Subject: Flapping toy bird for next season

Hello,

We supply toys to a large toy manufacturer that sells them under its own label, and we settle the price with them again every year. For next season they want a free-flying, four-winged flapping bird with its own USB charger. A child of eight or older switches it on, launches it by hand and watches it circle, in a hall or in a park on a calm, dry day. There is no remote control. We expect 200,000 a year.

It is a cheap toy. Cost comes straight after safety and flight, and each year we shall be asked to take more out, so please watch the handwork as well as the material.

To fit the shared packaging, the bird may measure 300 mm across the wings in any position and 220 mm from beak to tail. It may weigh 20 g, or 25 g with the charger. Our safety file covers one 3.7 V lithium cell and a drive rated at 2 W. A charge should give 12 minutes of flapping in all, in runs of 15, 20 or 25 seconds as the child chooses. It should refill from any USB-A port (5 V) within half an hour, and come to no harm if someone plugs it in inside a cold garage or a hot car.

Children will hold the wings while it runs, fly it into walls and pull at it. Held wings must not burn or break anything, and no hard part may come off at a tug of 35 N. The child should be able to set the circle and the climb without tools. EN 71 and IEC 62115 apply.

We mould, stamp and die-cut in house and have laser cutting, board assembly and long assembly benches. Regular suppliers do castings, turned and headed parts, springs, extrusions, printing, motors and cells.

Kind regards,
Purchasing and product planning

**Design reasoning**

**What 20 g and 2 W leave to work with**

I budget 18 g for the bird, which is 0.18 N, and 4 g for the charger. A coreless motor 6 mm in diameter takes 3.7 V × 0.53 A = 2.0 W and gives 0.29 mNm at 47,700 rpm. Wings this small must beat fast. I aim at 20 beats a second.

Two loads size the drive, both estimates to be tested. The air resists each pair of spars with about 9 mNm at mid stroke. Reversing the wings takes up to 40 mNm, which is 5 N in a rod on an 8 mm lever. I size for 7 N.

**Four wings on two crossed rockers**

Four separate arms would need four rods and eight rod pins. Instead, two rockers cross on one lengthwise pin. Each carries an upper spar on one side and the lower spar on the other. The spars stand 48° above and 19° below level when open, 67° apart. Each rocker swings 32°, so the films close to about 3° and peel apart again.

The spars reach 135 mm. At the brief's limit of 150 mm, a spar's inertia grows by (150/135)³ = 1.37. That takes the 5 N in the rods to 6.9 N and uses up the margin.

**Keeping left and right in step**

One central crank with two rods is the cheapest linkage. But the levers' pins lie 6.2 mm to each side and 8.9 mm above such a crank, so the rods would lean 35° each way. The two sides would reach the end of their stroke about 70° of a turn apart, and the bird would roll. To bring the lean down to 5°, the crank would have to lie 6.2/tan 5° = 71 mm below the levers, in a body about 30 mm deep.

So two equal crank gears mesh with each other and turn opposite ways, with mirrored cranks of 2.1 mm throw and 11 mm rods. They take 24.6 mm across, which the shoulders, about 27 mm wide inside, can hold.

**From 47,700 rpm to 20 beats**

The ratio is 55/7 × 40/9 = 34.9. In one stage, a 7-tooth pinion of module 0.3 would need 244 teeth, a wheel 73 mm across. Two stages fit.

With 80% efficiency the cranks get 0.29 × 34.9 × 0.8 = 8.1 mNm. The air asks for 2 × 9 × 0.28 = 5 mNm at mid stroke, where 0.28 rad is half the swing. Rated speed gives 22.8 beats a second, and the timer trims that to 20.

The pinions are nylon and the larger gears acetal, all moulded and greased. The two crank gears run acetal on acetal and depend on the grease.

**One moulding holds every gear centre**

Bearings moulded into the body halves would save a part. But the halves are located by pegs with 0.15 mm of play, half a module. A single nylon frame therefore holds the motor, three bearings and both posts of the wing pin, and lugs hold it between the halves.

The bearings are plain, with 0.08 mm of play, and 6.2 and 6.6 mm long. They reach almost to the backs of the gears. The second stage is set 0.04 mm closer to make up for play; even so, only a little over 1.1 teeth share the load.

The pins are cold-headed stainless steel 420, hardened. Each is pressed home to a shoulder, so the end play doesn't depend on the fitter. The 1.5 mm wing pin carries 14 N from both rods. Even in the middle of the 13.9 mm between post centres, that is 14 × 13.9/4 = 49 N mm, or 147 MPa.

The rods pull ahead of the bearings and twist the frame. A 2 mm keel and cored braces resist this.

**Light at the tips**

The spars are 1 mm carbon rod, 0.15 g each. Steel wire of that size would weigh 0.8 g. At 7 N a rocker gives 56 N mm, 28 to each spar, which is 28/0.098 = 285 MPa.

Each pair of wings is one flat PET film 0.02 mm thick, cut by laser. The two films weigh about 0.9 g; at 0.05 mm they would weigh 2.2 g. Tape 0.03 mm thick makes a closed hem round each spar. Two hooks on the backbone hold the film at the root, and the spars keep it from sliding back off.

**A shell that takes knocks**

The two body halves and the head are moulded in PP with 0.7 mm walls. ABS would add about a sixth to their mass, and PP bends enough for the head to snap on with four barbs. The back is open for the rockers, which lets in grass and grit. That is unsolved: either a soft skirt round the rockers keeps dirt off the gears, or a run in grit must show that they bear it.

I expect the barbs to hold 40 N pulled straight off, but only about 6 N sideways at the beak. So a screw through each cheek holds the head as well. At 35 N straight down at the beak, 27 mm ahead of the rim, the head turns about its chin, 12.5 mm below the screws, and each takes 35 × 27/(2 × 12.5) = 38 N. The worst pull also slants forward and about 20° to one side. Its arm is then 30 mm, the screws lie 17.6 and 8 mm from the line about which the head turns, and the farther one takes 35 × 30 × 17.6/(17.6² + 8²) = 49 N. A pad on the cheek gives it 1.4 × 1.7 mm of PP to bear on, at 21 MPa. Two ribs tie each screw's boss to the body, at about 26 MPa. PP yields at about 30 MPa.

The cell sits 52 mm behind the pivot to balance the head and gearbox. Moving its 2.3 g forward by 17 mm would shift the whole bird's balance by 2 mm.

**A tail set by the fingers**

Tailplane and fin are die-cut foam. The rudder is the rear end of the fin, which creases up to 30° each way. A separate rudder on a strip of soft aluminium would keep its bend better. But the strip would have about 25 mm² glued to each piece of foam, and 35/25 = 1.4 MPa is more than light foam is likely to bear. The crease is 25 mm long in foam 2 mm thick, which makes 35/50 = 0.7 MPa, and no hard part comes off if it tears. Two slit tabs in the tailplane crease up or down by 10°. A square carbon backbone, 1.4 mm, keeps the tail and hooks upright.

**Timer, charging and held wings**

An 80 mAh cell feeds a board in the belly with a slide switch and a mode button. One to three presses choose the run. Three wires run from the cell and two from the motor, each set with a keyed plug. None crosses a moving joint.

The charger gives 0.21 A, and only while the cell reads 10 to 45 °C. Its case is one ABS moulding used twice.

There is no slip clutch. A stalled motor gives 42 mNm at the cranks. If one wing alone is held at mid stroke, that is 42/2.1 = 20 N in its rod, 160 N mm on its rocker and about 80 MPa at the arm's socket, too close to nylon's strength. Near the ends of the stroke the rod pushes harder still, and only the flexing of the parts limits it. So the timer limits the mean current to 0.8 A, which brings the mean stress at mid stroke to about 25 MPa, and ends the run after 0.3 s. A resetting 0.75 A fuse backs it up.

**Assembly and service**

Gears, motor, rockers, rods, backbone, hooks and tail mount go together on the frame. Frame, board and cell are laid in the right half and plugged in, and the left half closes them with two screws. Then come the foam tail, the lower film, the upper film and the head with its two screws. Hemming the films and gluing the spars is the slowest handwork, and the first place to look for savings. With all four screws out and the head off, the cell and motor unplug. The films are not meant to be replaced.

**Check against the brief**

- Span 300 mm: met, 270 mm as the lower spars pass level.
- Length 220 mm: met, 190 mm.
- Mass 20 g, and 25 g with charger: 18 g and 22 g on budget, to be weighed with the catches and braid.
- One 3.7 V cell, 2 W drive: met, one cell and 3.7 × 0.53 = 1.96 W.
- 12 minutes a charge: to be tested. At an estimated 0.3 A, 80 mAh lasts 16 minutes.
- Runs of 15, 20 and 25 s: to be tested; the timer's firmware is still to be written.
- Refill in half an hour from USB-A: to be tested. 80/210 h is 23 minutes, and the taper at the end adds to it.
- Cold garage, hot car: charging stops outside 10 to 45 °C; storage heat to be tested.
- Held wings: probably missed, and to be tested above all near the ends of the stroke and in the instant before the timer acts. If one spar alone is held, the stalled motor can put up to 160/0.098 = 1,630 MPa on it, which may break it. A spring catch between each rocker and its lever must let go at any point of the stroke, above the 56 N mm of the reversals and below 90 N mm, which is 90/0.098 = 920 MPa on one spar. Its room is to be worked out, and its play, for which the notch has little to spare. Burning isn't ruled out either: should the timer fail, 3.7 × 2.5 = 9 W heats the 1.8 g motor by about 11 °C a second, so the fuse's trip time must be worked out.
- 35 N tug: probably missed at the spars. The head's screws should hold, at up to 49 N each but with little to spare in the ribs, and the rudder has no hard part to lose; both are to be tested. A spar pulled sideways at its tip breaks at a few newtons, and then only the hem holds its outer piece. A fine aramid braid, bonded round each spar by its supplier and glued with it into a wider socket, must keep the pieces and splinters together; its hold at 35 N and its load on the rods are to be tested. A spar's glue must bear 35/17.6 = 2 MPa on nylon, to be tested. The tail mount's must bear 35/36 = 1 MPa, and what a sideways pull there does to the backbone is still to be calculated.
- Trim without tools: to be tested. The rudder's crease may not keep 30°. If it springs back, the fin needs a foam that takes a firmer set.
- Hand launch, circling and crashes: to be tested.
- EN 71 and IEC 62115: to be tested.
- Cost: not costed. At 200,000 a year the moulds are well used.

The clearance to watch is under the lower wings, where the notch leaves about 7° beyond the stroke. I estimate that play and flexing use 5° to 6° in flight, and nearly all of it at 7 N a rod. That is too little, and stays open. A deeper notch would weaken the shoulders, so before release it must come with ribs that make up for it, or the rockers and frame must be made stiffer.

**What a child can still pull off or snap**

The model that follows doesn't yet have the rockers' catches or the braided spars. Both hold up its release, as does the clearance under the lower wings.

design.py (build123d, millimetres) builds the pieces and their assembly, and ends with product, the parts list, where each made piece names the folder of its shop programs. Its other words: bodies: what moves as one, the first standing still; joins: how the copies of a body hold; joints: a tree, each at 0 in the pose drawn; holds_by: the pair that keeps a setting, or hand, or load; flexible: thin and springy; loops: pins that close a linkage; couples: gears, screws, belts and cables; cables: drawn only; order: each copy with the way it comes from, and how far; show: about six seconds of the product at work; stands: false if it is held, hung or bolted down; slings: cloth or cord fast to two bodies; limbs: a latch, tab or flap that bends as part of its piece; yearly: how many are made in a year; spec: the ratings, loads, sizes and flows of such a product; drives: what moves each axis; balances: it walks, flies, swims or balances. Part 1 of 2:

FILE: design.py
"""Self-flying eBird: a four-wing flapping toy bird with its USB charger."""
import functools
import math

from build123d import *


# ---- Attitude. The shells are laid out level from the wing pivot; the wing axis is raised at the front.
PIVOT_HEIGHT = 56.3
INCIDENCE = 20
UPPER_ANGLE, LOWER_ANGLE = 48, -19  # spars against the level, wings open

# ---- Skin. Rows: y, top, bottom, half width, height of the widest line, fullness above, fullness below;
# on the head also the brow's angle from the crown, and the depth of the eye's hollow under it
WALL = 0.7  # the thinnest that fills in PP
DRAFT, RIB_DRAFT, PLAY, LEAD_IN = 1, 0.6, 0.1, 0.3
RIM_Y, CREST, HOLLOW_SPAN = -11, 6, 85  # the head's halves meet in a faint crest; degrees
HEAD_ROWS = [
    (-38, -12.6, -13.4, 0.5, -13, 2, 2, 50, 0),  # tip of the beak
    (-37.5, -11.7, -14.1, 1.5, -12.8, 2, 2, 50, 0),
    (-36, -10.5, -14.8, 2.9, -12.2, 2.1, 1.9, 48, 0),
    (-33, -8.5, -15.5, 4.8, -11, 2.3, 1.8, 44, 0.3),
    (-29, -5.2, -16.8, 7.5, -9, 2.4, 1.8, 46, 1),
    (-24, -1.1, -20.4, 10.5, -7.6, 2.3, 1.9, 52, 1.4),  # eye
    (-18, 2.1, -23.7, 13, -7, 2.2, 2.1, 64, 0.4),
    (-14, 3.1, -24.9, 14.2, -7, 2.1, 2.2, 68, 0),
    (RIM_Y, 3.5, -25.5, 14.8, -7, 2.1, 2.3, 68, 0),
]
BODY_ROWS = [
    HEAD_ROWS[-1][:7],  # flush with the head, whose rim stops on it
    (-5, 1, -29, 14.5, -10, 2.1, 2),  # shoulders
    (3, -3, -33.5, 13.8, -13, 2, 1.8),
    (13, -6.7, -36.3, 12.5, -16.5, 2, 1.9),  # breast
    (25, -11, -37, 11.2, -20.5, 2, 2),
    (40, -16.5, -37, 9.8, -25, 2, 2.1),
    (55, -22, -36.8, 8.6, -28.8, 2, 2.2),
    (68, -26.7, -36.5, 6.8, -31.4, 2.1, 2.3),
    (78, -30.3, -36.2, 3.6, -33.3, 2.2, 2.4),
]
NOTCH_FRONT, NOTCH_REAR, NOTCH_FLOOR, NOTCH_R = -8, 4, -7.2, 1.5  # opening for the rockers, along and under the wing axis
SPIGOT_L, SPIGOT_GAP, SPIGOT_LIP = 4.5, 0.05, 1.2  # under the head; a lip inside its edge keeps it from yielding to the barbs
CATCH_Y, CATCH_Z, CATCH_W, CATCH_L, CATCH_H, CATCH_LAND = -14, -7, 5, 2.4, 0.6, 0.2  # barbs at cheeks, crown and chin
PAD_W, PAD_Z, PAD_H, PAD_R = 9, -37.3, 6, 1.2  # flat under the belly
PAD_Y, PAD_L = 25, 25
VENTS, VENT_L, VENT_W = [(9, -32.1), (17.5, -34.3)], 5, 1.1
PEGS = [(3, -28), (28, -18.5), (47, -24.8)]  # they locate the halves
PEG_D, PEG_HOLE, PEG_L, POST_D, SOCKET_D = 1.2, 1.35, 2, 1.7, 2.8
SCREWS = [(28, -25), (66.5, -33.5)]  # they close the halves behind the head, which rings them at the front
SCREW_D, SCREW_L, SCREW_HEAD_D, SCREW_HEAD_H = 1.4, 6, 2.7, 1.15
PILOT_D, PILOT_BOSS_D, SCREW_HOLE, WELL_D, WELL_FLOOR = 1.15, 3.2, 1.6, 3.1, 1.2
CHEEK_SCREW, CHEEK_SEAT, CHEEK_PAD = (-13.3, -13), 14.8, (4, 3.5)  # one more screw through each cheek holds the head; its pad tapers from the middle plane to the seat
CHEEK_BOSS_X, CHEEK_RIB_X, CHEEK_RIB_L, CHEEK_RIB_PITCH = 8, 10, 3.4, 2  # its boss in the spigot, and two ribs that tie the boss to the body
RIB, RIB_LAP = 0.7, 1.2  # thickness of the ribs, and how far they reach round what they carry
SADDLE_Y, SADDLE_H = 72, 6.6  # rib that carries the backbone

# ---- Gear train, greased; seen from the front: x across, y up from the wing pin, z forward
MODULE, PRESSURE_ANGLE, BACKLASH = 0.3, 20, 0.03
PINION_TEETH, WHEEL_TEETH, STEP_TEETH, CRANK_TEETH = 7, 55, 9, 40  # 34.9 to 1
SHIFT, TIP_CUT = 0.3, 0.1  # of both pinions, in modules
CRANK_X, CRANK_Y, COMPOUND_X = MODULE * CRANK_TEETH / 2, -14, 0.7
FIRST_CENTRES = MODULE * (PINION_TEETH + WHEEL_TEETH) / 2
RUN_FIT = 0.08  # of all plain bearings
SECOND_CENTRES = MODULE * ((STEP_TEETH + CRANK_TEETH) / 2 + SHIFT) - RUN_FIT / 2  # the tooth force parts the gears by their play; over 1.1 teeth stay in mesh
COMPOUND_Y = CRANK_Y - math.sqrt(SECOND_CENTRES**2 - (CRANK_X - COMPOUND_X) ** 2)
MOTOR_Y = COMPOUND_Y + math.sqrt(FIRST_CENTRES**2 - COMPOUND_X**2)
RATIO = WHEEL_TEETH / PINION_TEETH * CRANK_TEETH / STEP_TEETH
END_PLAY = 0.1  # of each rocker
PIN_PLAY = 0.3  # each pin's journal is so much longer than what it holds, which may scatter, and swell if it is nylon
PLATE_Z, PLATE_T = -2.65, 1  # front face of the gear frame's plate
CRANK_Z, CRANK_T, CRANK_WEB, CRANK_RIM, CRANK_ARM_T, CRANK_HOLE_D, CRANK_HOLE_R = -0.45, 2, 0.9, 1.3, 3, 2, 3.1
STEP_Z, STEP_L = -0.85, 2.9  # the compound gear's pinion, ahead of its bearing
WHEEL_Z, WHEEL_T, WHEEL_HUB_D, WHEEL_HOLES, WHEEL_HOLE_D, WHEEL_HOLE_R = -9.6, 1, 3, 6, 3.6, 4.8  # its wheel, behind the bearings
WHEEL_ROOM = MODULE * (WHEEL_TEETH / 2 + 2)  # radius that the motor's cradle leaves free
PINION_L, PINION_GRIP, PINION_BORE = 3.6, 3, 0.79  # it is pressed over the shaft's knurl to the bottom of its bore
MOTOR_D, MOTOR_L, MOTOR_Z, SHAFT_D, SHAFT_L = 6, 15.2, -11, 0.8, 4  # 615 coreless motor
MOTOR_RATED, MOTOR_STALL = 0.29e-3, 1.5e-3  # N m, at 0.53 A and at the 2.5 A that a full cell drives through it
GEAR_EFFICIENCY, FLAP_HZ = 0.8, 20  # the timer sets this rate with about 85% of full duty
SLEEVE_D, SLEEVE_END, SHOULDER_D, SEAT_GAP = 7.9, -17.5, 5, 0.04  # the motor's cradle
BOSS_WALL, BOSS_END = 0.85, -7.2  # the three bearings reach from here to the backs of their gears
EAR_X, EAR_W, EAR_DEPTH, MAST_W = 13, 3, 2.5, 3
WEB_T, WEB_L, WEB_X, KEEL_Y, KEEL_T = 1.3, 4.2, 9.5, -9.3, 2  # webs behind the plate, and the keel that carries the front post
BRACE_X, BRACE_CORE, BRACE_CORE_D = 7.5, (3.9, -12.4), 1.3  # a cored brace ties each crank's bearing to the cradle, against the rod's twist

# ---- Pins: diameter and length of the journal, and of the knurled tip; each is pressed home to its shoulder, which sets the end play
PRESS_FIT, KNURL_L, MOUTH = -0.01, 1.8, 0.1  # MOUTH: chamfer of the bores, which leaves the shoulders a seat
PIN_HEAD_LAP, PIN_HEAD_T = 0.35, 0.5
ROD_Z, ROD_T, ROD_W, EYE_D, PIN_BOSS_D = 3, 1.2, 1.3, 3, 2.5
HUB_L, POST_L, NOSE_D = {1: 4.5, -1: 7}, {1: 1.4, -1: 3}, 3.2  # of the front and the rear rocker, and of the posts that they run between
POST_Z = {side: side * (length + END_PLAY) for side, length in HUB_L.items()}
ROD_PIN = (1.4, ROD_T + PIN_PLAY, 1, 3)
GEAR_PIN = (1.5, CRANK_Z - BOSS_END + PIN_PLAY / 2, 1.2, 2.9)
WHEEL_PIN = (1.2, STEP_Z - WHEEL_Z, 0.9, 2.7)
WING_PIN = (1.5, POST_Z[1] + POST_L[1] - POST_Z[-1] + PIN_PLAY, 1.2, 2.8)

# ---- Linkage; each rod carries up to 7 N as the wings reverse
LEVER = 8
THROW, ROD_L = 2.1, 11  # for 32 degrees of swing
ROCKER_T, ROCKER_HUB_D, ROCKER_WEB, ROCKER_BOSS_D = 2.5, 4.4, 1.8, 3
ROCKER_BOSS_Z = {1: -1.1, -1: -2.1}  # back of the rod's boss; the rear rocker's lever is as deep, as its long boss twists it
ARM_L, ARM_ROOT_D, ARM_TIP_D, GUSSET_L, GUSSET_TIP = 12.5, 2.45, 2.3, 12, 1.3  # the arms flare to the hub's width
SPAR_HOLE, SOCKET_DEPTH, DRILL_POINT, SPAR_SINK = 1.05, 6, 0.3, 1.4  # drilled, as side cores can't run askew
ROCKER_Z = (ROCKER_T + END_PLAY) / 2

# ---- Wings: x along the spar, y back from the pivot
REACH, SPAR_D, SPAR_TIP_R = 135, 1, 0.4
FILM_T = 0.02
FOLD_R, FILM_START, FILM_TIP, FILM_FRONT, ROOT_EDGE = 1.5, 13, 134.5, 10.5, [(7, 9.2), (11, 5.5)]
# Each film: angle of its spars, root chord, trailing edge, and where and how far its free part hangs down
UPPER_FILM = dict(angle=UPPER_ANGLE, chord=85, edge=[(25, 83), (55, 75), (85, 61), (110, 43), (127, 24), (133, 12)], sag_from=(7, 85), sag=40)
LOWER_FILM = dict(angle=LOWER_ANGLE, chord=82, edge=[(10, 78), (25, 70), (55, 65), (85, 56), (110, 41), (127, 24), (133, 12)], sag_from=(25, 71), sag=36)
SAG_TO, SAG_R = (REACH, 6), 15
TAPE_W, TAPE_T, TAPE_FROM, TAPE_L, ROOT_TAPE_L = 9, 0.03, 15, 118, 70
HEM_LAP, HEM_WRAP = 3.4, 240  # the tape lies so far on the film, goes so many degrees round the spar, and returns to the film's other face
HOOK_YS = (14.5, 76.5)
HOOK_HOLE, HOOK_HOLE_R = (2.4, 3.6), 0.5
HOOK_W, HOOK_POST, HOOK_LIP, HOOK_TOP, HOOK_T = 1.8, 1.3, 1.7, 2.9, 0.9  # both lips point back; the spars keep the films forward under them
BACKBONE_W, BACKBONE_Z, BACKBONE_FROM, BACKBONE_L = 1.4, -4.6, 6, 78.5  # square, so that it clocks hooks and tail
COLLAR_W, COLLAR_L, COLLAR_R = 2.7, 3, 0.6  # the front hook stops on the gear frame, the rear one on the tail mount

# ---- Tail: y back along the tailplane from its root, z up from its top face
TAIL_Y, TAIL_Z, TAIL_ANGLE, TAIL_T = 80, -33.4, 7, 1.5
TAIL_ROOT, TAIL_L = 12, 66.5
TAIL_EDGE = [(26, 17), (37, 33), (44.5, 47), (48, 58), (45, 64.5), (38, TAIL_L)]
TAIL_NOTCH = [(13, TAIL_L), (8, 62.5), (4, 53), (0, 49)]
TAB_XS, TAB_L, SLIT = (19, 37), 8.5, 0.4  # elevator tabs; the foam keeps the crease that the fingers give it
ELEVATOR_RANGE, RUDDER_RANGE = 10, 30
FIN_T, FIN_H, FIN_FOOT, FIN_NOSE = 2, 26, 48, 2.5
FIN_TAB_Y, FIN_TAB_L = 36, 12
CREASE_X, RUDDER_CORNERS, RUDDER_R = 55, [(64, 1.5), (77, 27)], 3  # the rudder is the fin's foam behind an upright crease
TONGUE_L, TONGUE_W, TONGUE_T, TONGUE_ROOT_T, TONGUE_R = 12, 5.8, 0.9, 2.4, 1.5
KEY_L, KEY_PLAY, KEY_CORE_D, NECK_L, NECK_H = 4, 0.4, 1.4, 1.6, 1.9  # the mount rises through a notch in the tailplane's root
BOOM_GRIP, BOOM_PLUG = BACKBONE_FROM + BACKBONE_L - HOOK_YS[1] - COLLAR_L / 2, (5, 3.4)

# ---- Electrics
BOARD_Y, BOARD_Z, BOARD_L, BOARD_W, BOARD_T, BOARD_R = 24.5, -32.8, 30, 10, 0.8, 1.5
BOARD_RIBS, BOARD_NOTCH = (-11, 11.5), 1
SWITCH_AT, SWITCH_KNOB, SWITCH_TRAVEL = (-1.5, -6), (1.5, 1.5, 2), 2
SWITCH_BODY, SWITCH_PITCH = (3.7, 8.5, 3.5), 2.5  # SS-12D00G2
BUTTON_AT, BUTTON_KNOB, BUTTON_H, BUTTON_TRAVEL = (0, 2.5), (3, 1.4), 5, 0.25
BUTTON_BODY, BUTTON_PITCH, GUIDE_L, BUTTON_WINDOW = (6, 3.5, 3.5), 6.5, 1.5, (5, 3)  # 6 x 3.5 x 5 tactile switch
SOCKET_SIZE, SOCKET_PITCH, SOCKET_WALL, SOCKET_FLOOR = (3, 3.2, 4.2), 1.25, 0.4, 1  # Molex PicoBlade 53047 of one pole; each more adds a pitch
PLUG_L, PLUG_FLANGE, PLUG_KEY = 3.95, 1.2, (1.4, 0.4)  # Molex PicoBlade 51021
CHARGE_AT, CELL_AT, MOTOR_SOCKET_AT = (0, 8), (0, 12.9), (0, -12.9)  # the first hangs under the board, the others stand on it
CELL_POLES, MOTOR_POLES = 3, 2  # cell and charger: plus, thermistor and minus
LEG_D, LEG_L, LEG_HOLE, SOCKET_LEG_D, SOCKET_HOLE, WIRE_D, WIRE_HOLE = 0.6, 1.4, 0.9, 0.3, 0.5, 0.7, 0.8
WINDOW_PLAY = 0.4
CELL_Y, CELL_Z, CELL_SIZE, CELL_R = 52, -31.4, (12, 22, 5), 1.2  # 501220 with 2 mm of protection board; far back, to balance the bird
CELL_PLAY, CUSHION, CUSHION_GAP, CUSHION_PITCH = 0.5, (4, 8, 2), 1.4, 2.5  # room to swell, and the foam that holds the cell up in its cradle

# ---- Charger: y back from the case's front, z from its middle
CASE_L, CASE_W, CASE_R = 28, 16, 2.5
CASE_H, CASE_WALL, CASE_EDGE_R = 7.4, 1.2, 1.4
USB_W, USB_H, USB_FREE, USB_L, USB_SHEET, USB_MOUTH = 12, 4.5, 12, 18, 0.3, 9  # USB 2.0 standard-A plug
USB_WINDOW, USB_WINDOW_X, USB_WINDOW_Y = (2.5, 2), 3, 6.2
USB_LEGS, USB_LEG_W, USB_LEG_L = (-3.5, -1, 1, 3.5), 0.7, 2.5
USB_LUG_X, USB_LUG_Y, USB_LUG_W, USB_LUG_HOLE = 5.2, 1.6, 0.9, 1.2  # two lugs of the shell are soldered through the board
USB_BED, USB_STOP = (8, 1.2), 0.9  # a rib in each half grips the shell's inner end, and rises so far behind it
CASE_POSTS, CASE_POST_X, CASE_POST_D, LEDGE_YS, LEDGE_L = (14, 24), 5.9, 3.2, (10.3, 19.5), 2.4
CHARGER_BOARD_L, CHARGER_BOARD_W = 15.5, 13.2
LAMP_Y, LAMP_D, CORD_D, CORD_PADS = 18.4, 1.6, 1.8, [(2, 20.2), (0, 20.2), (-2, 20.2)]
GROMMET_D, GROMMET_NECK_D, GROMMET_FLANGE, GROMMET_TAIL = 4, 2.8, 1, 3  # strain relief, moulded on the lead
GRIP, GRIP_R = (6.5, 8, 4), 1.2  # moulded over the charging plug and its lead

# ---- Frames
LEVEL = Pos(0, 0, PIVOT_HEIGHT)
WING = LEVEL * Rot(-INCIDENCE, 0, 0)
DRIVE = WING * Rot(90, 0, 0)
TAIL = LEVEL * Pos(0, TAIL_Y, TAIL_Z) * Rot(TAIL_ANGLE, 0, 0)
BOARD = LEVEL * Pos(0, BOARD_Y, BOARD_Z)
CHARGER = Pos(80, 105, CASE_H / 2)
CHARGE_PLUG = Pos(104, 108, GRIP[2] / 2) * Rot(90, 0, 0)
BASE = (Align.CENTER, Align.CENTER, Align.MIN)
HANGING = (Align.CENTER, Align.CENTER, Align.MAX)


def polar(radius, degrees):
    return Vector(radius * math.cos(math.radians(degrees)), radius * math.sin(math.radians(degrees)))


def heading(v):
    return math.degrees(math.atan2(v.Y, v.X))


# The cranks stand at bottom dead centre, where the wings are fully open.
CRANK_AT, COMPOUND_AT, MOTOR_AT = Vector(CRANK_X, CRANK_Y), Vector(COMPOUND_X, COMPOUND_Y), Vector(0, MOTOR_Y)
BEARINGS = [(CRANK_AT, GEAR_PIN[0], CRANK_Z), (Vector(-CRANK_X, CRANK_Y), GEAR_PIN[0], CRANK_Z), (COMPOUND_AT, WHEEL_PIN[0], STEP_Z)]
LEVER_ANGLE = heading(CRANK_AT) + math.degrees(
    math.acos((LEVER**2 + CRANK_AT.length**2 - (ROD_L - THROW) ** 2) / (2 * LEVER * CRANK_AT.length)))
LEVER_AT = polar(LEVER, LEVER_ANGLE)
CRANK_ANGLE = heading(CRANK_AT - LEVER_AT)
CRANK_PIN_AT = CRANK_AT + polar(THROW, CRANK_ANGLE)
TOOTH_PHASE = 90 / CRANK_TEETH  # a quarter pitch lets two like gears mesh with mirrored cranks


def meshed(angle, teeth, toward, other_teeth):
    """The angle of a gear that meshes with one at `angle`, and lies in the direction `toward` from it."""
    return toward + 180 + (180 + (toward - angle) * teeth) / other_teeth


COMPOUND_ANGLE = meshed(CRANK_ANGLE + TOOTH_PHASE, CRANK_TEETH, heading(COMPOUND_AT - CRANK_AT), STEP_TEETH)
PINION_ANGLE = meshed(COMPOUND_ANGLE, WHEEL_TEETH, heading(MOTOR_AT - COMPOUND_AT), PINION_TEETH)


# ---------------------------------------------------------------- skin
def row_at(rows, y):
    """The row at y, on curves that pass through the given rows without overshoot."""
    rates = [[(q - p) / (b[0] - a[0]) for p, q in zip(a, b)] for a, b in zip(rows, rows[1:])]
    slopes = [rates[0], *([2 * p * q / (p + q) if p * q > 0 else 0 for p, q in zip(a, b)] for a, b in zip(rates, rates[1:])), rates[-1]]
    k = max([0, *(i for i, row in enumerate(rows[:-1]) if row[0] <= y)])
    h = rows[k + 1][0] - rows[k][0]
    t = (y - rows[k][0]) / h
    return [(1 + 2 * t) * (1 - t) ** 2 * a + t * (1 - t) ** 2 * h * p + t * t * (3 - 2 * t) * b + t * t * (t - 1) * h * q
            for a, b, p, q in zip(rows[k], rows[k + 1], slopes[k], slopes[k + 1])]


def skin_point(rows, y, angle, inset=0):
    """A point of the skin, `angle` degrees round from the back toward the belly, moved in by `inset`."""
    if inset:
        here = skin_point(rows, y, angle)
        along = (skin_point(rows, y, angle + 1) - skin_point(rows, y, angle - 1)).normalized()
        outward = Vector(-along.Z, 0, along.X)
        slope = (skin_point(rows, y + 0.1, angle) - skin_point(rows, y - 0.1, angle)).dot(outward) / 0.2
        return here - outward * inset * math.hypot(1, slope)
    _, top, bottom, half, widest, above, below, *brow = row_at(rows, y)
    across, up = math.sin(math.radians(angle)), math.cos(math.radians(angle))
    power, high = (above, top - widest) if up > 0 else (below, widest - bottom)
    radius = (abs(across) ** power + abs(up) ** power) ** (-1 / power)
    if brow and 0 < (share := (angle - brow[0]) / HOLLOW_SPAN) < 1:
        radius -= brow[1] / half * share * (1 - share) ** 2 * 27 / 4  # deepest a third of the way down the cheek
    return Vector(half * radius * across, y, widest + high * radius * up)


def flank(rows, y, inset, lean, step):
    """One side of the section at y, from back to belly; it leaves the middle plane at `lean` degrees."""
    points, lean = [skin_point(rows, y, angle, inset) for angle in range(0, 181, step)], math.tan(math.radians(lean))
    ways = [Vector(1, 0, -lean).normalized() * (points[1] - points[0]).length, Vector(-1, 0, -lean).normalized() * (points[-1] - points[-2]).length]
    return Edge.make_spline(points, ways, parameters=list(range(len(points))), scale=False)


def head_flank(y, inset):
    return flank(HEAD_ROWS, y, inset, CREST, 10)


def stations(start, end, count):
    """Places for a loft's sections; they crowd toward both ends, which keeps the skin from rippling there."""
    return [start + (end - start) * math.sin(math.pi / 2 * k / count) ** 2 for k in range(count + 1)]


def whole_loft(sides, ruled=False):
    return Solid.make_loft([Wire([side, side.mirror(Plane.YZ)]) for side in sides], ruled)


def half_loft(sides):
    return Solid.make_loft([Wire([side, Edge.make_line(side @ 1, side @ 0)]) for side in sides])


@functools.cache
def head_form(inset=0):
    """The head as a solid; with an inset, the room inside it."""
    return whole_loft([head_flank(y, inset) for y in stations(HEAD_ROWS[0][0] + 2.5 * inset, RIM_Y + inset, 20)])


@functools.cache
def body_form(inset=0):
    """The +x half of the body as a solid; with an inset, the room inside it, which runs past the tail."""
    return half_loft([flank(BODY_ROWS, y, inset, DRAFT, 15) for y in stations(RIM_Y + inset, BODY_ROWS[-1][0] + inset, 28)])


@functools.cache
def spigot_form(inset=0, beyond=0):
    """The +x half of the spigot, which follows the inside of the head; with an inset, a room inside it, which ends `beyond` its edge."""
    start, end = RIM_Y - SPIGOT_L - beyond, RIM_Y + WALL / 2 + min(inset, WALL)
    return half_loft([head_flank(y, WALL + SPIGOT_GAP + inset) for y in stations(start, end, 6)])


def head_catches():
    """Four barbs inside the rim. A ramp leads each on; it holds by a face at 45 degrees, which lets it strip off the core.
    Together they go on with about 30 N, and bear a pull of 40 N or more."""
    foot, crest = WALL - CATCH_LAND, WALL + CATCH_H
    profile = [(CATCH_Y - CATCH_LAND, foot), (CATCH_Y + CATCH_H, crest + CATCH_LAND / 2), (CATCH_Y + CATCH_H + CATCH_LAND, crest + CATCH_LAND / 2), (RIM_Y - LEAD_IN, foot)]
    with BuildPart() as catches:
        with BuildSketch(Plane.XZ.offset(PLAY - CATCH_Y)):
            with Locations((0, CATCH_Z)):
                Rectangle(CATCH_W, 50)
                Rectangle(50, CATCH_W)
        extrude(amount=-CATCH_L - 2 * PLAY)
        add(head_form(WALL / 2), mode=Mode.INTERSECT)
        add(whole_loft([head_flank(y, inset) for y, inset in profile], ruled=True), mode=Mode.SUBTRACT)
    return catches.part


@functools.cache
def head_room():
    with BuildPart() as room:
        add(head_form(WALL))
        add(head_catches(), mode=Mode.SUBTRACT)
    return room.part


def make_head():
    with BuildPart() as head:
        add(head_form())
        with Locations((0, *CHEEK_SCREW)):
            for turn in (90, -90):
                Cone(CHEEK_PAD[0] / 2, CHEEK_PAD[1] / 2, CHEEK_SEAT, rotation=(0, turn, 0), align=BASE)
        add(head_room(), mode=Mode.SUBTRACT)
        with Locations((0, *CHEEK_SCREW)):
            Cylinder(SCREW_HOLE / 2, 3 * CHEEK_SEAT, rotation=(0, 90, 0), mode=Mode.SUBTRACT)
    return head.part


def side_plane(x):
    """A sketch plane along the body: its x is the bird's y, its y is up."""
    return Plane.YZ.offset(x)


def wing_side_plane(x):
    return Plane(origin=(x, 0, 0), x_dir=(0, math.cos(math.radians(INCIDENCE)), -math.sin(math.radians(INCIDENCE))), z_dir=(1, 0, 0))


def belly_pad(inset=0):
    with BuildPart() as pad:
        with BuildSketch(side_plane(0)):
            with Locations((PAD_Y, PAD_Z + inset)):
                RectangleRounded(PAD_L - 2 * inset, PAD_H, PAD_R - inset, align=(Align.CENTER, Align.MIN))
        extrude(amount=PAD_W / 2 - inset, taper=DRAFT)
    return pad.part


def body_fittings(side):
    """Posts or sockets, screw bosses, the pocket of the gear frame, and the ribs that carry board, cell and backbone."""
    deep = 15
    with BuildPart() as fittings:
        with BuildSketch(side_plane(0)):
            with Locations(PEGS):
                Circle((POST_D if side > 0 else SOCKET_D) / 2)
            with Locations(SCREWS):
                Circle(WELL_D / 2 + WALL if side > 0 else PILOT_BOSS_D / 2)
        extrude(amount=deep, taper=-RIB_DRAFT)
        with BuildSketch(wing_side_plane(EAR_X - EAR_DEPTH)):
            with Locations((PLATE_T / 2 - PLATE_Z, CRANK_Y)):
                Rectangle(PLATE_T + PLAY + 2 * RIB, EAR_W + PLAY + 2 * RIB)
        extrude(amount=deep / 2, taper=-RIB_DRAFT)
        with BuildSketch(side_plane(BOARD_W / 2 - BOARD_NOTCH - RIB_LAP + 0.2)):
            with Locations([(BOARD_Y + y, BOARD_Z + BOARD_T / 2) for y in BOARD_RIBS]):
                Rectangle(RIB, BOARD_T + PLAY + 2 * RIB_LAP)
        extrude(amount=deep / 2, taper=-RIB_DRAFT)
        with BuildSketch(side_plane(CELL_SIZE[0] / 2 - 2 * CELL_R)):
            with Locations((CELL_Y, CELL_Z)):
                with GridLocations(CELL_SIZE[1] / 2, 0, 2, 1):
                    Rectangle(RIB, CELL_SIZE[2] + 2 * RIB_LAP)
                with GridLocations(CELL_SIZE[1] + RIB + CELL_PLAY + PLAY, 0, 2, 1):
                    Rectangle(RIB, CELL_SIZE[2])
        extrude(amount=deep / 2, taper=-RIB_DRAFT)
        with BuildSketch(side_plane(0)):
            with Locations((CELL_Y, CELL_Z - CELL_SIZE[2] / 2 - CUSHION_GAP - CUSHION[2] / 2)):
                with GridLocations(CUSHION_PITCH, 0, 3, 1):
                    Rectangle(RIB, CUSHION[2])
        extrude(amount=deep / 2, taper=-RIB_DRAFT)
        with BuildSketch(wing_side_plane(0)):
            with Locations((SADDLE_Y, BACKBONE_Z - RIB_LAP / 2)):
                Rectangle(RIB, SADDLE_H)
        extrude(amount=deep / 2, taper=-RIB_DRAFT)
        add(body_form(WALL / 2), mode=Mode.INTERSECT)
        with BuildSketch(wing_side_plane(0)):
            with Locations((SADDLE_Y, BACKBONE_Z)):
                Rectangle(3 * RIB, BACKBONE_W + PLAY)
        extrude(amount=(BACKBONE_W + PLAY) / 2, mode=Mode.SUBTRACT)
        with BuildSketch(wing_side_plane(0)):
            with Locations((PLATE_T / 2 - PLATE_Z, CRANK_Y)):
                Rectangle(PLATE_T + PLAY, EAR_W + PLAY)
        extrude(amount=EAR_X + PLAY, mode=Mode.SUBTRACT)
        with Locations((0, BOARD_Y, BOARD_Z + BOARD_T / 2)):
            Box(BOARD_W - 2 * BOARD_NOTCH + 6 * PLAY, BOARD_L, BOARD_T + PLAY, mode=Mode.SUBTRACT)
        with Locations((0, CELL_Y, CELL_Z - CELL_PLAY / 2)):
            Box(*(size + CELL_PLAY for size in CELL_SIZE), mode=Mode.SUBTRACT)
        with BuildSketch(side_plane(0)):
            with Locations(SCREWS):
                Circle((SCREW_HOLE if side > 0 else PILOT_D) / 2)
            if side < 0:
                with Locations(PEGS):
                    Circle(PEG_HOLE / 2)
        extrude(amount=WELL_FLOOR if side > 0 else deep, taper=RIB_DRAFT, mode=Mode.SUBTRACT)
    return fittings.part


def screw_wells():
    with BuildPart() as wells:
        with BuildSketch(side_plane(WELL_FLOOR)):
            with Locations(SCREWS):
                Circle(WELL_D / 2)
        extrude(amount=BODY_ROWS[0][3], taper=-RIB_DRAFT)
    return wells.part


def body_pegs():
    with BuildPart() as pegs:
        with BuildSketch(side_plane(0)):
            with Locations(PEGS):
                Circle(PEG_D / 2)
        extrude(amount=-PEG_L)
        chamfer(pegs.edges().group_by(Axis.X)[0], LEAD_IN)
    return pegs.part


def body_openings(side):
    """All that pierces the wall, each drawn out toward the parting plane."""
    deep = 16
    with BuildPart() as openings:
        with BuildSketch(wing_side_plane(0)):
            with Locations((NOTCH_FRONT, NOTCH_FLOOR)):
                RectangleRounded(NOTCH_REAR - NOTCH_FRONT, deep, NOTCH_R, align=Align.MIN)
        extrude(amount=deep, taper=RIB_DRAFT)
        with BuildSketch(wing_side_plane(0)):
            with Locations([(y, BACKBONE_Z / 3) for y in HOOK_YS]):
                Rectangle(HOOK_POST + 4 * PLAY, -BACKBONE_Z)
        extrude(amount=HOOK_W / 2 + 2 * PLAY)
        with BuildSketch(wing_side_plane(0)):
            with Locations((0, BACKBONE_Z)):
                Rectangle(POST_L[-1] - POST_Z[-1] + LEAD_IN, -BACKBONE_Z, align=Align.MIN)
        extrude(amount=NOSE_D / 2)
        with BuildSketch(side_plane(0)):
            with Locations(VENTS):
                SlotOverall(VENT_L, VENT_W)
            with Locations(CHEEK_SCREW):
                Circle(PILOT_D / 2)
            with Locations((CATCH_Y + SPIGOT_GAP, CATCH_Z)):
                Rectangle(CATCH_L, CATCH_W + 4 * PLAY, align=(Align.MIN, Align.CENTER))
        extrude(amount=deep)
        with BuildSketch(side_plane(0)):
            with Locations([(CATCH_Y + SPIGOT_GAP, z) for z in HEAD_ROWS[-1][1:3]]):
                Rectangle(CATCH_L, 2 * SPIGOT_L, align=(Align.MIN, Align.CENTER))
        extrude(amount=CATCH_W / 2 + 2 * PLAY)
        with BuildSketch(Plane.XY.offset(PAD_Z)):
            with Locations((0, BOARD_Y)):
                with Locations((0, SWITCH_AT[1])):
                    reach = 0 if side > 0 else SWITCH_KNOB[0] / 2 - SWITCH_AT[0]
                    Rectangle(2 * (reach + WINDOW_PLAY), SWITCH_KNOB[1] + SWITCH_TRAVEL + 2 * WINDOW_PLAY)
                with Locations(BUTTON_AT):
                    SlotOverall(*BUTTON_WINDOW)
                with Locations(CHARGE_AT):
                    Rectangle(*(size + 2 * WINDOW_PLAY for size in socket_body(CELL_POLES)[:2]))
        extrude(amount=2 * WALL, both=True)
        split(bisect_by=Plane.YZ)
    return openings.part


@functools.cache
def body_outside():
    with BuildPart() as outside:
        add(body_form())
        add(spigot_form())
        add(belly_pad())
    return outside.part


@functools.cache
def body_room(side):
    with BuildPart() as room:
        add(body_form(WALL))
        add(spigot_form(WALL, -RIB))
        add(spigot_form(WALL + SPIGOT_LIP, RIB))
        add(belly_pad(WALL))
        add(body_fittings(side), mode=Mode.SUBTRACT)
        with BuildSketch(side_plane(CHEEK_BOSS_X)):
            with Locations(CHEEK_SCREW):
                Circle(PILOT_BOSS_D / 2)
        extrude(amount=CHEEK_SEAT - CHEEK_BOSS_X, taper=-RIB_DRAFT, mode=Mode.SUBTRACT)
        with BuildSketch(side_plane(CHEEK_RIB_X)):
            with Locations(CHEEK_SCREW):
                with GridLocations(0, CHEEK_RIB_PITCH, 1, 2):
                    Rectangle(CHEEK_RIB_L, RIB, align=(Align.MIN, Align.CENTER))
        extrude(amount=CHEEK_SEAT - CHEEK_RIB_X, taper=-RIB_DRAFT, mode=Mode.SUBTRACT)
    return room.part


def body_half(side):
    with BuildPart() as half:
        add(body_outside())
        add(body_room(side), mode=Mode.SUBTRACT)
        add(body_openings(side), mode=Mode.SUBTRACT)
        if side > 0:
            add(screw_wells(), mode=Mode.SUBTRACT)
            add(body_pegs())
        else:
            mirror(about=Plane.YZ, mode=Mode.REPLACE)
    return half.part


def make_body_left():
    return body_half(1)


def make_body_right():
    return body_half(-1)


def make_body_screw():
    r = SCREW_D / 2
    with BuildPart() as screw:
        with BuildSketch(Plane.XZ):
            Polygon((0, -SCREW_L), (r / 4, -SCREW_L), (r, 1.6 * r - SCREW_L), (r, 0), (0, 0), align=None)
        revolve(axis=Axis.Z)
        Cylinder(SCREW_HEAD_D / 2, SCREW_HEAD_H, align=BASE)
        fillet(screw.edges().sort_by(Axis.Z)[-1], 0.5)
        with Locations((0, 0, SCREW_HEAD_H)):
            for turn in (0, 90):
                Box(SCREW_D, LEAD_IN, SCREW_HEAD_H, rotation=(0, 0, turn), mode=Mode.SUBTRACT)
    return screw.part


# ---------------------------------------------------------------- drive
def gear_outline(teeth, shift=0, phase=0):
    """An involute spur gear with a tooth at `phase`; small pinions have their tips cut back."""
    pressure = math.radians(PRESSURE_ANGLE)
    pitch = MODULE * teeth / 2
    base, root, tip = pitch * math.cos(pressure), pitch - MODULE * (1.25 - shift), pitch + MODULE * (1 + shift - (TIP_CUT if shift > 0 else 0))

    def half(radius):
        roll = math.acos(min(base / radius, 1))
        return math.degrees((math.pi / 2 + 2 * shift * math.tan(pressure) - BACKLASH / MODULE) / teeth + math.tan(pressure) - pressure - math.tan(roll) + roll)

    radii = (root, (max(root, base) + tip) / 2, tip)
    with BuildSketch(mode=Mode.PRIVATE) as gear:
        with BuildLine():
            for k in range(teeth):
                at = phase + 360 * k / teeth
                rise, fall = ([polar(r, at + way * half(r)) for r in radii] for way in (-1, 1))
                ThreePointArc(*rise)
                Line(rise[-1], fall[-1])
                ThreePointArc(*fall[::-1])
                Line(fall[0], polar(root, at + 360 / teeth - half(root)))
        make_face()
    return gear.sketch


def bore(diameter, depth):
    """A hole down from z = 0, with a chamfered mouth."""
    r = diameter / 2
    with BuildPart(mode=Mode.PRIVATE) as hole:
        with BuildSketch(Plane.XZ):
            Polygon((0, -depth), (r, -depth), (r, -MOUTH), (r + MOUTH, 0), (0, 0), align=None)
        revolve(axis=Axis.Z)
    return hole.part


def bore_up(diameter, depth):
    return bore(diameter, depth).mirror(Plane.XY)


def pinion(count, length, diameter, depth):
    teeth = gear_outline(count, SHIFT)
    with BuildPart() as gear:
        with BuildSketch():
            add(teeth)
        extrude(amount=length)
        add(bore_up(diameter, depth), mode=Mode.SUBTRACT)
    return gear.part


def make_pinion():
    return pinion(PINION_TEETH, PINION_L, PINION_BORE, PINION_GRIP)


def make_step_pinion():
    return pinion(STEP_TEETH, STEP_L, WHEEL_PIN[2] + PRESS_FIT, STEP_L)


def make_wheel():
    teeth, hub = gear_outline(WHEEL_TEETH, -SHIFT), BOSS_END - PIN_PLAY / 2 - WHEEL_Z
    with BuildPart() as gear:
        with BuildSketch():
            add(teeth)
            with PolarLocations(WHEEL_HOLE_R, WHEEL_HOLES):
                Circle(WHEEL_HOLE_D / 2, mode=Mode.SUBTRACT)
        extrude(amount=WHEEL_T)
        Cylinder(WHEEL_HUB_D / 2, hub, align=BASE)
        add(bore_up(WHEEL_PIN[0] + PRESS_FIT, hub), mode=Mode.SUBTRACT)
    return gear.part


def make_crank_gear():
    teeth = gear_outline(CRANK_TEETH, 0, TOOTH_PHASE)
    top = ROD_Z - PIN_PLAY / 2 - CRANK_Z
    with BuildPart() as gear:
        with BuildSketch():
            add(teeth)
        extrude(amount=CRANK_T)
        with BuildSketch(Plane.XY.offset(CRANK_WEB)):
            Circle(CRANK_X - CRANK_RIM)
        extrude(amount=CRANK_T, mode=Mode.SUBTRACT)
        with BuildSketch():
            with PolarLocations(CRANK_HOLE_R, 3, start_angle=90, angular_range=270):
                Circle(CRANK_HOLE_D / 2)
        extrude(amount=CRANK_T, mode=Mode.SUBTRACT)
        with BuildSketch():
            with Locations((THROW / 2, 0)):
                SlotCenterToCenter(THROW, EYE_D)
        extrude(amount=CRANK_ARM_T)
        with Locations((THROW, 0)):
            Cylinder(PIN_BOSS_D / 2, top, align=BASE)
        add(bore_up(GEAR_PIN[2] + PRESS_FIT, top), mode=Mode.SUBTRACT)
        with Locations((THROW, 0, top)):
            add(bore(ROD_PIN[2] + PRESS_FIT, top), mode=Mode.SUBTRACT)
    return gear.part


def make_rod():
    with BuildPart() as rod:
        with BuildSketch():
            with Locations((0, 0), (ROD_L, 0)):
                Circle(EYE_D / 2)
            Rectangle(ROD_L, ROD_W, align=(Align.MIN, Align.CENTER))
            fillet([v for v in vertices() if abs(abs(v.Y) - ROD_W / 2) < 0.01], 1)
        extrude(amount=ROD_T)
        with Locations((0, 0, ROD_T), (ROD_L, 0, ROD_T)):
            add(bore(ROD_PIN[0] + RUN_FIT, ROD_T), mode=Mode.SUBTRACT)
    return rod.part


def spar_angles(side):
    """Upper and lower arm of the front (1) or rear (-1) rocker, seen from the front."""
    return (180 - UPPER_ANGLE, LOWER_ANGLE) if side > 0 else (UPPER_ANGLE, 180 - LOWER_ANGLE)


def arm_plane(angle):
    return Plane(origin=(0, 0, 0), x_dir=(0, 0, 1), z_dir=polar(1, angle))


def rocker_blank(side):
    """Two flared arms on a hub, whose sleeve points away from the other rocker, with a boss under the lower arm for the rod."""
    lever, sleeve = Vector(side * LEVER_AT.X, LEVER_AT.Y), HUB_L[side] - ROCKER_T / 2
    boss_top, boss_back = ROD_Z - PIN_PLAY / 2 - side * ROCKER_Z, ROCKER_BOSS_Z[side]
    with BuildPart() as part:
        Cylinder(ROCKER_HUB_D / 2, ROCKER_T)
        with BuildSketch():
            Circle(NOSE_D / 2)
        extrude(amount=side * sleeve, taper=RIB_DRAFT)
        for angle in spar_angles(side):
            with Locations(arm_plane(angle)):
                Cone(ARM_ROOT_D / 2, ARM_TIP_D / 2, ARM_L, align=BASE)
        with BuildSketch():
            Polygon((0, 0), *(lever, polar(LEVER + 1, spar_angles(side)[1]))[::side], align=None)
            root, tip = ROCKER_HUB_D / 2 - PLAY, GUSSET_TIP / 2
            for angle in spar_angles(side):
                Polygon((0, -root), (GUSSET_L, -tip), (GUSSET_L, tip), (0, root), align=None, rotation=angle)
        extrude(amount=ROCKER_WEB / 2, both=True)
        if side < 0:
            with BuildSketch(Plane.XY.offset(boss_back)):
                arm, under = spar_angles(side)[1], heading(lever) + 90
                Polygon(polar(ARM_ROOT_D / 2, arm - 90), polar(LEVER + 1, arm), lever, lever + polar(ROCKER_BOSS_D / 2 - PLAY, under),
                        polar(GUSSET_TIP / 2, under), align=None)
            extrude(amount=ROCKER_T / 2 - PLAY - boss_back)
        with Locations(lever):
            Cylinder(ROCKER_BOSS_D / 2, -boss_back, align=HANGING)
            Cone(ROCKER_BOSS_D / 2, PIN_BOSS_D / 2, boss_top, align=BASE)
            with Locations((0, 0, boss_top)):
                add(bore(ROD_PIN[2] + PRESS_FIT, boss_top - boss_back), mode=Mode.SUBTRACT)
        with Locations((0, 0, sleeve if side > 0 else ROCKER_T / 2)):
            add(bore(WING_PIN[0] + RUN_FIT, HUB_L[side]), mode=Mode.SUBTRACT)
    return part.part


def rocker(side):
    blank = rocker_blank(side)
    with BuildPart() as part:
        add(blank)
        for angle in spar_angles(side):
            with Locations(arm_plane(angle).offset(ARM_L - SOCKET_DEPTH)):
                Cylinder(SPAR_HOLE / 2, SOCKET_DEPTH, align=BASE, mode=Mode.SUBTRACT)
                Cone(0, SPAR_HOLE / 2, DRILL_POINT, align=HANGING, mode=Mode.SUBTRACT)
            with Locations(arm_plane(angle).offset(ARM_L)):
                Cone(0, SPAR_SINK / 2, SPAR_SINK / 2, align=HANGING, mode=Mode.SUBTRACT)
    return part.part


def make_front_rocker():
    return rocker(1)


def make_rear_rocker():
    return rocker(-1)


def make_gear_frame():
    """A plate with three bearings through it. Behind it stand the motor's cradle, the backbone's socket and the wing pin's rear post; a keel carries the front post."""
    plate, spine, socket_end = Plane.XY.offset(PLATE_Z), Vector(0, BACKBONE_Z), COLLAR_L / 2 - HOOK_YS[0]
    braces = [(MAST_W / 2, BACKBONE_Z), (-MAST_W / 2, BACKBONE_Z), (-BRACE_X, CRANK_Y), (BRACE_X, CRANK_Y)]
    with BuildPart() as frame:
        with BuildSketch(plate):
            with Locations((0, CRANK_Y)):
                RectangleRounded(2 * EAR_X, EAR_W, 0.5)
            Polygon(*braces, align=None)
            Polygon((-CRANK_X, CRANK_Y), COMPOUND_AT - Vector(0, 1), (CRANK_X, CRANK_Y), align=None)
            with Locations(COMPOUND_AT):
                Circle(NOSE_D / 2 + 0.2)
        extrude(amount=-PLATE_T)
        for at, journal, gear_z in BEARINGS:
            for end in (gear_z - PIN_PLAY / 2, BOSS_END):
                with BuildSketch(plate):
                    with Locations(at):
                        Circle(journal / 2 + BOSS_WALL)
                extrude(amount=end - PLATE_Z, taper=RIB_DRAFT)
        with BuildSketch(plate):
            with Locations(MOTOR_AT):
                Circle(SLEEVE_D / 2)
        extrude(amount=SLEEVE_END - PLATE_Z, taper=RIB_DRAFT)
        with BuildSketch(plate):
            with Locations(spine - Vector(0, COLLAR_R / 2)):
                RectangleRounded(MAST_W, MAST_W + COLLAR_R, COLLAR_R)
        extrude(amount=socket_end - PLATE_Z, taper=RIB_DRAFT)
        for start, end in ((MOTOR_AT, COMPOUND_AT), (Vector(-WEB_X, CRANK_Y), Vector(WEB_X, CRANK_Y))):
            with BuildSketch(plate):
                with Locations((start + end) / 2):
                    SlotCenterToCenter((end - start).length, WEB_T, rotation=heading(end - start))
            extrude(amount=-WEB_L, taper=RIB_DRAFT)
        with BuildSketch(plate.offset(-PLATE_T)):
            Polygon(*braces, align=None)
        extrude(amount=PLATE_T - WEB_L, taper=RIB_DRAFT)
        with BuildSketch(plate.offset(-PLATE_T)):
            with Locations([(side * BRACE_CORE[0], BRACE_CORE[1]) for side in (1, -1)]):
                Circle(BRACE_CORE_D / 2)
        extrude(amount=-WEB_L, taper=-RIB_DRAFT, mode=Mode.SUBTRACT)
        with BuildSketch(plate):
            with Locations((0, KEEL_Y)):
                Rectangle(KEEL_T, BACKBONE_Z + COLLAR_W / 2 - KEEL_Y, align=(Align.CENTER, Align.MIN))
        extrude(amount=POST_Z[1] + POST_L[1] - PLATE_Z, taper=RIB_DRAFT)
        for side, z in POST_Z.items():
            with BuildSketch(Plane.XY.offset(z)):
                Circle(NOSE_D / 2)
                Polygon((-WEB_T / 3, BACKBONE_Z), (WEB_T / 3, BACKBONE_Z), polar(NOSE_D / 2, -15), polar(NOSE_D / 2, 195), align=None)
            extrude(amount=side * POST_L[side])
        with Locations(MOTOR_AT + Vector(0, 0, SLEEVE_END)):
            add(bore_up(MOTOR_D + SEAT_GAP, MOTOR_Z - SLEEVE_END), mode=Mode.SUBTRACT)
        with BuildSketch(Plane.XY.offset(MOTOR_Z)):
            with Locations(MOTOR_AT):
                Circle(SHOULDER_D / 2)
        extrude(amount=PLATE_Z - PLATE_T - MOTOR_Z, taper=RIB_DRAFT, mode=Mode.SUBTRACT)
        with BuildSketch(Plane.XY.offset(BOSS_END)):
            with Locations(COMPOUND_AT):
                Circle(WHEEL_ROOM)
        extrude(amount=SLEEVE_END - BOSS_END, taper=-RIB_DRAFT, mode=Mode.SUBTRACT)
        for at, journal, gear_z in BEARINGS:
            with Locations(at + Vector(0, 0, BOSS_END)):
                add(bore_up(journal + RUN_FIT, gear_z - BOSS_END), mode=Mode.SUBTRACT)
        with Locations((0, 0, POST_Z[1] + POST_L[1])):
            add(bore(WING_PIN[0], POST_L[1]), mode=Mode.SUBTRACT)
        with Locations((0, 0, POST_Z[-1])):
            Cylinder((WING_PIN[2] + PRESS_FIT) / 2, POST_L[-1], align=HANGING, mode=Mode.SUBTRACT)
        with Locations(spine + Vector(0, 0, socket_end)):
            add(square_socket(-BACKBONE_FROM - socket_end), mode=Mode.SUBTRACT)
    return frame.part


def square_socket(depth):
    """The backbone's seat, up from z = 0, with a chamfered mouth."""
    side = BACKBONE_W + SEAT_GAP
    with BuildPart(mode=Mode.PRIVATE) as seat:
        Box(side, side, depth, align=BASE)
        with BuildSketch():
            Rectangle(side + LEAD_IN, side + LEAD_IN)
        extrude(amount=LEAD_IN, taper=30)
    return seat.part


def pin_profile(journal_d, journal_l, tip_d, tip_l):
    """Radius and height round a headed pin with a shoulder; the head bears on z = 0."""
    r, tip, head, end = journal_d / 2, tip_d / 2, journal_d / 2 + PIN_HEAD_LAP, -journal_l - tip_l
    return [(0, end), (tip - LEAD_IN / 2, end), (tip, end + LEAD_IN), (tip, -journal_l), (r, -journal_l), (r, 0),
            (head, 0), (head, PIN_HEAD_T - 0.2), (head - 0.2, PIN_HEAD_T), (0, PIN_HEAD_T)]


def pin(sizes):
    with BuildPart() as part:
        with BuildSketch(Plane.XZ):
            Polygon(*pin_profile(*sizes), align=None)
        revolve(axis=Axis.Z)
    return part.part


def make_rod_pin():
    return pin(ROD_PIN)


def make_gear_pin():
    return pin(GEAR_PIN)


def make_wheel_pin():
    return pin(WHEEL_PIN)


def make_wing_pin():
    return pin(WING_PIN)

def make_motor_case():
    with BuildPart() as case:
        Cylinder(MOTOR_D / 2, MOTOR_L, align=HANGING)
        chamfer(case.edges().filter_by(GeomType.CIRCLE), 2 * MOUTH)
        Cylinder(SHAFT_D / 2 + 0.02, MOTOR_L - 3, align=HANGING, mode=Mode.SUBTRACT)
    return case.part


def make_motor_rotor():
    with BuildPart() as rotor:
        Cylinder(SHAFT_D / 2, SHAFT_L, align=BASE)
        Cylinder(SHAFT_D / 2, MOTOR_L - 3.1, align=HANGING)
    return rotor.part


# ---------------------------------------------------------------- wings
def make_spar():
    """Its ends are ground round, so that it finds its way through the hem and can't prick."""
    with BuildPart() as spar:
        Cylinder(SPAR_D / 2, REACH - ARM_L + SOCKET_DEPTH, align=BASE)
        fillet(spar.edges().filter_by(GeomType.CIRCLE), SPAR_TIP_R)
    return spar.part


def make_backbone():
    with BuildPart() as backbone:
        Box(BACKBONE_W, BACKBONE_W, BACKBONE_L, align=BASE)
    return backbone.part


def film_seat(angle):
    """Height of the film's underside over the spar's axis, height of the fold's centre, and where the fold ends.
    The upper film lies on its spars and the lower one under them, so that they clear each other when they clap."""
    lift = SPAR_D / 2 if angle > 0 else -SPAR_D / 2 - FILM_T
    centre = (lift + (FILM_T + FOLD_R if angle > 0 else -FOLD_R)) / math.cos(math.radians(angle))
    return lift, centre, centre * math.sin(math.radians(angle))


def wing_outline(sheet, lead):
    """One wing seen square to its plane, with its spar at y = lead."""
    root = film_seat(sheet["angle"])[2]
    with BuildSketch(mode=Mode.PRIVATE) as wing:
        with BuildLine():
            Line((FILM_START, lead), (FILM_TIP, lead))
            Spline((FILM_TIP, lead), *sheet["edge"][::-1], (root, sheet["chord"]))
            Line((root, sheet["chord"]), (root, FILM_FRONT))
            Spline((root, FILM_FRONT), *ROOT_EDGE, (FILM_START, lead))
        make_face()
    return wing.sketch


def wing_panel(sheet, lead):
    """The film is taut between spar and rear hook."""
    lift, outline = film_seat(sheet["angle"])[0], wing_outline(sheet, lead)
    along = (Vector(SAG_TO) - Vector(sheet["sag_from"])).normalized()
    across = Plane(origin=Vector(*sheet["sag_from"], lift), x_dir=(-along.Y, along.X, 0), z_dir=along)
    with BuildPart(mode=Mode.PRIVATE) as panel:
        with BuildSketch(across):
            with BuildLine():
                ends = []
                for radius in (SAG_R, SAG_R + FILM_T):
                    curl = CenterArc((0, -SAG_R), radius, 90, -sheet["sag"])
                    ends.append((Line(curl @ 0, (-REACH, radius - SAG_R)) @ 1, PolarLine(curl @ 1, 20, -sheet["sag"]) @ 1))
                for a, b in zip(*ends):
                    Line(a, b)
            make_face()
        extrude(amount=1.5 * REACH, both=True)
        with BuildSketch():
            add(outline)
        extrude(amount=25, both=True, mode=Mode.INTERSECT)
    return panel.part.rotate(Axis.Y, -sheet["angle"])


def hook_holes():
    """Each hole drops over its hook's head, and then bears on the back of the post."""
    with BuildSketch(mode=Mode.PRIVATE) as holes:
        with Locations([(0, y + HOOK_POST / 2 + PLAY) for y in HOOK_YS]):
            RectangleRounded(*HOOK_HOLE, HOOK_HOLE_R, align=(Align.CENTER, Align.MAX))
    return holes.sketch


def fold_section(angle, inner, outer, leg=0):
    """A layer between two radii where a film bends over the back, with straight legs."""
    centre, way = film_seat(angle)[1], math.copysign(1, angle)
    with BuildSketch(mode=Mode.PRIVATE) as section:
        with BuildLine():
            ends = []
            for radius in (inner, outer):
                arc = CenterArc((0, centre), radius, -way * 90 - angle, 2 * angle)
                ends.append([PolarLine(arc @ end, leg, out) @ 1 if leg else arc @ end for end, out in ((0, 180 - angle), (1, angle))])
            for a, b in zip(*ends):
                Line(a, b)
        make_face()
    return section.sketch


def film(sheet):
    """Both wings of a pair from one flat sheet, which bends over the back and is hooked there through two holes."""
    angle = sheet["angle"]
    lead = math.copysign(ROCKER_Z, angle)
    panels = [wing_panel(sheet, lead), wing_panel(sheet, -lead).mirror(Plane.YZ)]
    fold, holes = Plane.XZ.offset(-FILM_FRONT) * fold_section(angle, FOLD_R, FOLD_R + FILM_T), hook_holes()
    with BuildPart() as part:
        extrude(fold, sheet["chord"] - FILM_FRONT, dir=(0, 1, 0))
        add(panels)
        extrude(holes, HOOK_TOP, both=True, mode=Mode.SUBTRACT)
    return part.part


def make_upper_film():
    return film(UPPER_FILM)


def make_lower_film():
    return film(LOWER_FILM)


def root_tape(sheet):
    """It lies along the film's middle and keeps the holes, which are cut through both, from tearing."""
    angle = sheet["angle"]
    section = Plane.XZ.offset(-FILM_FRONT) * fold_section(angle, FOLD_R - TAPE_T, FOLD_R, TAPE_W / 2 - FOLD_R * math.radians(abs(angle)))
    holes = hook_holes()
    with BuildPart() as tape:
        extrude(section, ROOT_TAPE_L, dir=(0, 1, 0))
        extrude(holes, HOOK_TOP, both=True, mode=Mode.SUBTRACT)
    return tape.part


def make_upper_root_tape():
    return root_tape(UPPER_FILM)


def make_lower_root_tape():
    return root_tape(LOWER_FILM)


def make_spar_tape():
    """A closed hem: stuck to one face of the film, round the spar, which lies along z, and stuck to the other face."""
    inner, rise = SPAR_D / 2 + FILM_T, math.radians(HEM_WRAP - 180)
    with BuildPart() as tape:
        with BuildSketch():
            with BuildLine():
                ends = []
                for layer in (0, TAPE_T):
                    wrap, under = CenterArc((0, 0), inner + layer, 90, HEM_WRAP), SPAR_D / 2 - layer
                    back = PolarLine(wrap @ 1, (under - (wrap @ 1).Y) / math.sin(rise), HEM_WRAP - 180)
                    ends.append((Line(wrap @ 0, (HEM_LAP, inner + layer)) @ 1, Line(back @ 1, (HEM_LAP, under)) @ 1))
                for a, b in zip(*ends):
                    Line(a, b)
            make_face()
        extrude(amount=TAPE_L / 2, both=True)
    return tape.part


def make_film_hook():
    """A collar on the backbone, which lies along z, with a post through the back and a lip over the films."""
    height = HOOK_TOP - BACKBONE_Z
    with BuildPart() as hook:
        with BuildSketch():
            RectangleRounded(COLLAR_W, COLLAR_W, COLLAR_R)
        extrude(amount=COLLAR_L / 2, both=True)
        Box(HOOK_W, height, HOOK_POST, align=(Align.CENTER, Align.MIN, Align.CENTER))
        with Locations((0, height, 0)):
            Box(HOOK_W, HOOK_T, HOOK_POST / 2 + HOOK_LIP, align=(Align.CENTER, Align.MAX, Align.MAX))
        fillet(hook.edges().filter_by(Axis.Z).group_by(Axis.Y)[-1], 0.3)
        add(square_socket(COLLAR_L).mirror(Plane.XY.offset(COLLAR_L / 4)), mode=Mode.SUBTRACT)
    return hook.part


# ---------------------------------------------------------------- tail
BOOM_END = (TAIL.inverse() * WING * Pos(0, BACKBONE_FROM + BACKBONE_L, BACKBONE_Z)).position
BOOM_WAY = Vector(0, -math.cos(math.radians(INCIDENCE + TAIL_ANGLE)), math.sin(math.radians(INCIDENCE + TAIL_ANGLE)))
BOOM_SEAT = Plane(origin=BOOM_END, x_dir=(1, 0, 0), z_dir=BOOM_WAY)


def make_tail_mount():
    """A plug on the backbone's end that lies in the body's tail opening, and a tongue under the tailplane."""
    key, floor = KEY_L - KEY_PLAY / 2, -TAIL_T - TONGUE_ROOT_T
    with BuildPart() as mount:
        with BuildSketch(side_plane(0)):
            Polygon((-NECK_L, NECK_H), (-NECK_L, floor + TONGUE_T), (0, floor), (KEY_L, floor), (TONGUE_L, -TAIL_T - TONGUE_T), (TONGUE_L, -TAIL_T),
                    (key, -TAIL_T), (key, 0), (0, 0), (0, NECK_H - TONGUE_T), align=None)
            with Locations((KEY_L / 2, floor / 2)):
                Circle(KEY_CORE_D / 2, mode=Mode.SUBTRACT)
        extrude(amount=TONGUE_W / 2, both=True)
        fillet(mount.edges().filter_by(Axis.Z).group_by(Axis.Y)[-1], TONGUE_R)
        with BuildSketch(BOOM_SEAT.offset(BOOM_GRIP)):
            SlotOverall(*BOOM_PLUG)
        extrude(amount=-BOOM_GRIP - TONGUE_T - LEAD_IN)
        with Locations(-BOOM_SEAT.offset(BOOM_GRIP)):
            add(square_socket(BOOM_GRIP), mode=Mode.SUBTRACT)
    return mount.part


def make_tailplane():
    with BuildPart() as tail:
        with BuildSketch():
            with BuildLine():
                Line((0, 0), (TAIL_ROOT, 0))
                Spline((TAIL_ROOT, 0), *TAIL_EDGE, tangents=[(1, 1.1), (-1, 0)])
                Line(TAIL_EDGE[-1], TAIL_NOTCH[0])
                Spline(*TAIL_NOTCH, tangents=[(-1, 0), (-1, 0)])
                Line(TAIL_NOTCH[-1], (0, 0))
            make_face()
            with Locations([(x, TAIL_L) for x in TAB_XS]):
                Rectangle(SLIT, 2 * TAB_L, mode=Mode.SUBTRACT)
            mirror(about=Plane.YZ)
            Rectangle(TONGUE_W + KEY_PLAY, 2 * KEY_L, mode=Mode.SUBTRACT)
            with Locations((0, FIN_TAB_Y)):
                Rectangle(FIN_T, FIN_TAB_L, mode=Mode.SUBTRACT)
        extrude(amount=-TAIL_T)
    return tail.part


def make_fin():
    """Drawn flat: x runs back, y up. Its rear end is the rudder, which the fingers crease."""
    with BuildPart() as fin:
        with BuildSketch():
            Polygon((0, 0), (FIN_FOOT, 0), *RUDDER_CORNERS, (CREASE_X, FIN_H), (0, FIN_NOSE), align=None)
            fillet(vertices().sort_by(Axis.X)[-2:], RUDDER_R)
            with Locations((FIN_TAB_Y, 0)):
                Rectangle(FIN_TAB_L - KEY_PLAY, TAIL_T, align=(Align.CENTER, Align.MAX))
        extrude(amount=FIN_T / 2, both=True)
    return fin.part


# ---------------------------------------------------------------- electrics
SWITCH_LEGS = [(0, k * SWITCH_PITCH) for k in (-1, 0, 1)]
BUTTON_LEGS = [(k * BUTTON_PITCH / 2, 0) for k in (-1, 1)]


def socket_legs(poles):
    return [((k - (poles - 1) / 2) * SOCKET_PITCH, 0) for k in range(poles)]


def socket_body(poles):
    return (SOCKET_SIZE[0] + (poles - 1) * SOCKET_PITCH, *SOCKET_SIZE[1:])


def make_flight_board():
    with BuildPart() as board:
        with BuildSketch():
            RectangleRounded(BOARD_W, BOARD_L, BOARD_R)
            with Locations([(way * BOARD_W / 2, y) for way in (-1, 1) for y in BOARD_RIBS]):
                SlotOverall(2 * BOARD_NOTCH, RIB + 3 * PLAY, mode=Mode.SUBTRACT)
            for at, legs, hole in ((SWITCH_AT, SWITCH_LEGS, LEG_HOLE), (BUTTON_AT, BUTTON_LEGS, LEG_HOLE),
                                   ([CHARGE_AT, CELL_AT], socket_legs(CELL_POLES), SOCKET_HOLE), (MOTOR_SOCKET_AT, socket_legs(MOTOR_POLES), SOCKET_HOLE)):
                with Locations(at):
                    with Locations(legs):
                        Circle(hole / 2, mode=Mode.SUBTRACT)
        extrude(amount=BOARD_T)
    return board.part


def make_switch_case():
    with BuildPart() as case:
        Box(*SWITCH_BODY, align=HANGING)
        with Locations(SWITCH_LEGS):
            Cylinder(LEG_D / 2, LEG_L, align=BASE)
        with Locations((0, 0, -SWITCH_BODY[2])):
            Box(SWITCH_KNOB[0] + PLAY, SWITCH_KNOB[1] + SWITCH_TRAVEL, GUIDE_L + PLAY / 2, align=BASE, mode=Mode.SUBTRACT)
    return case.part
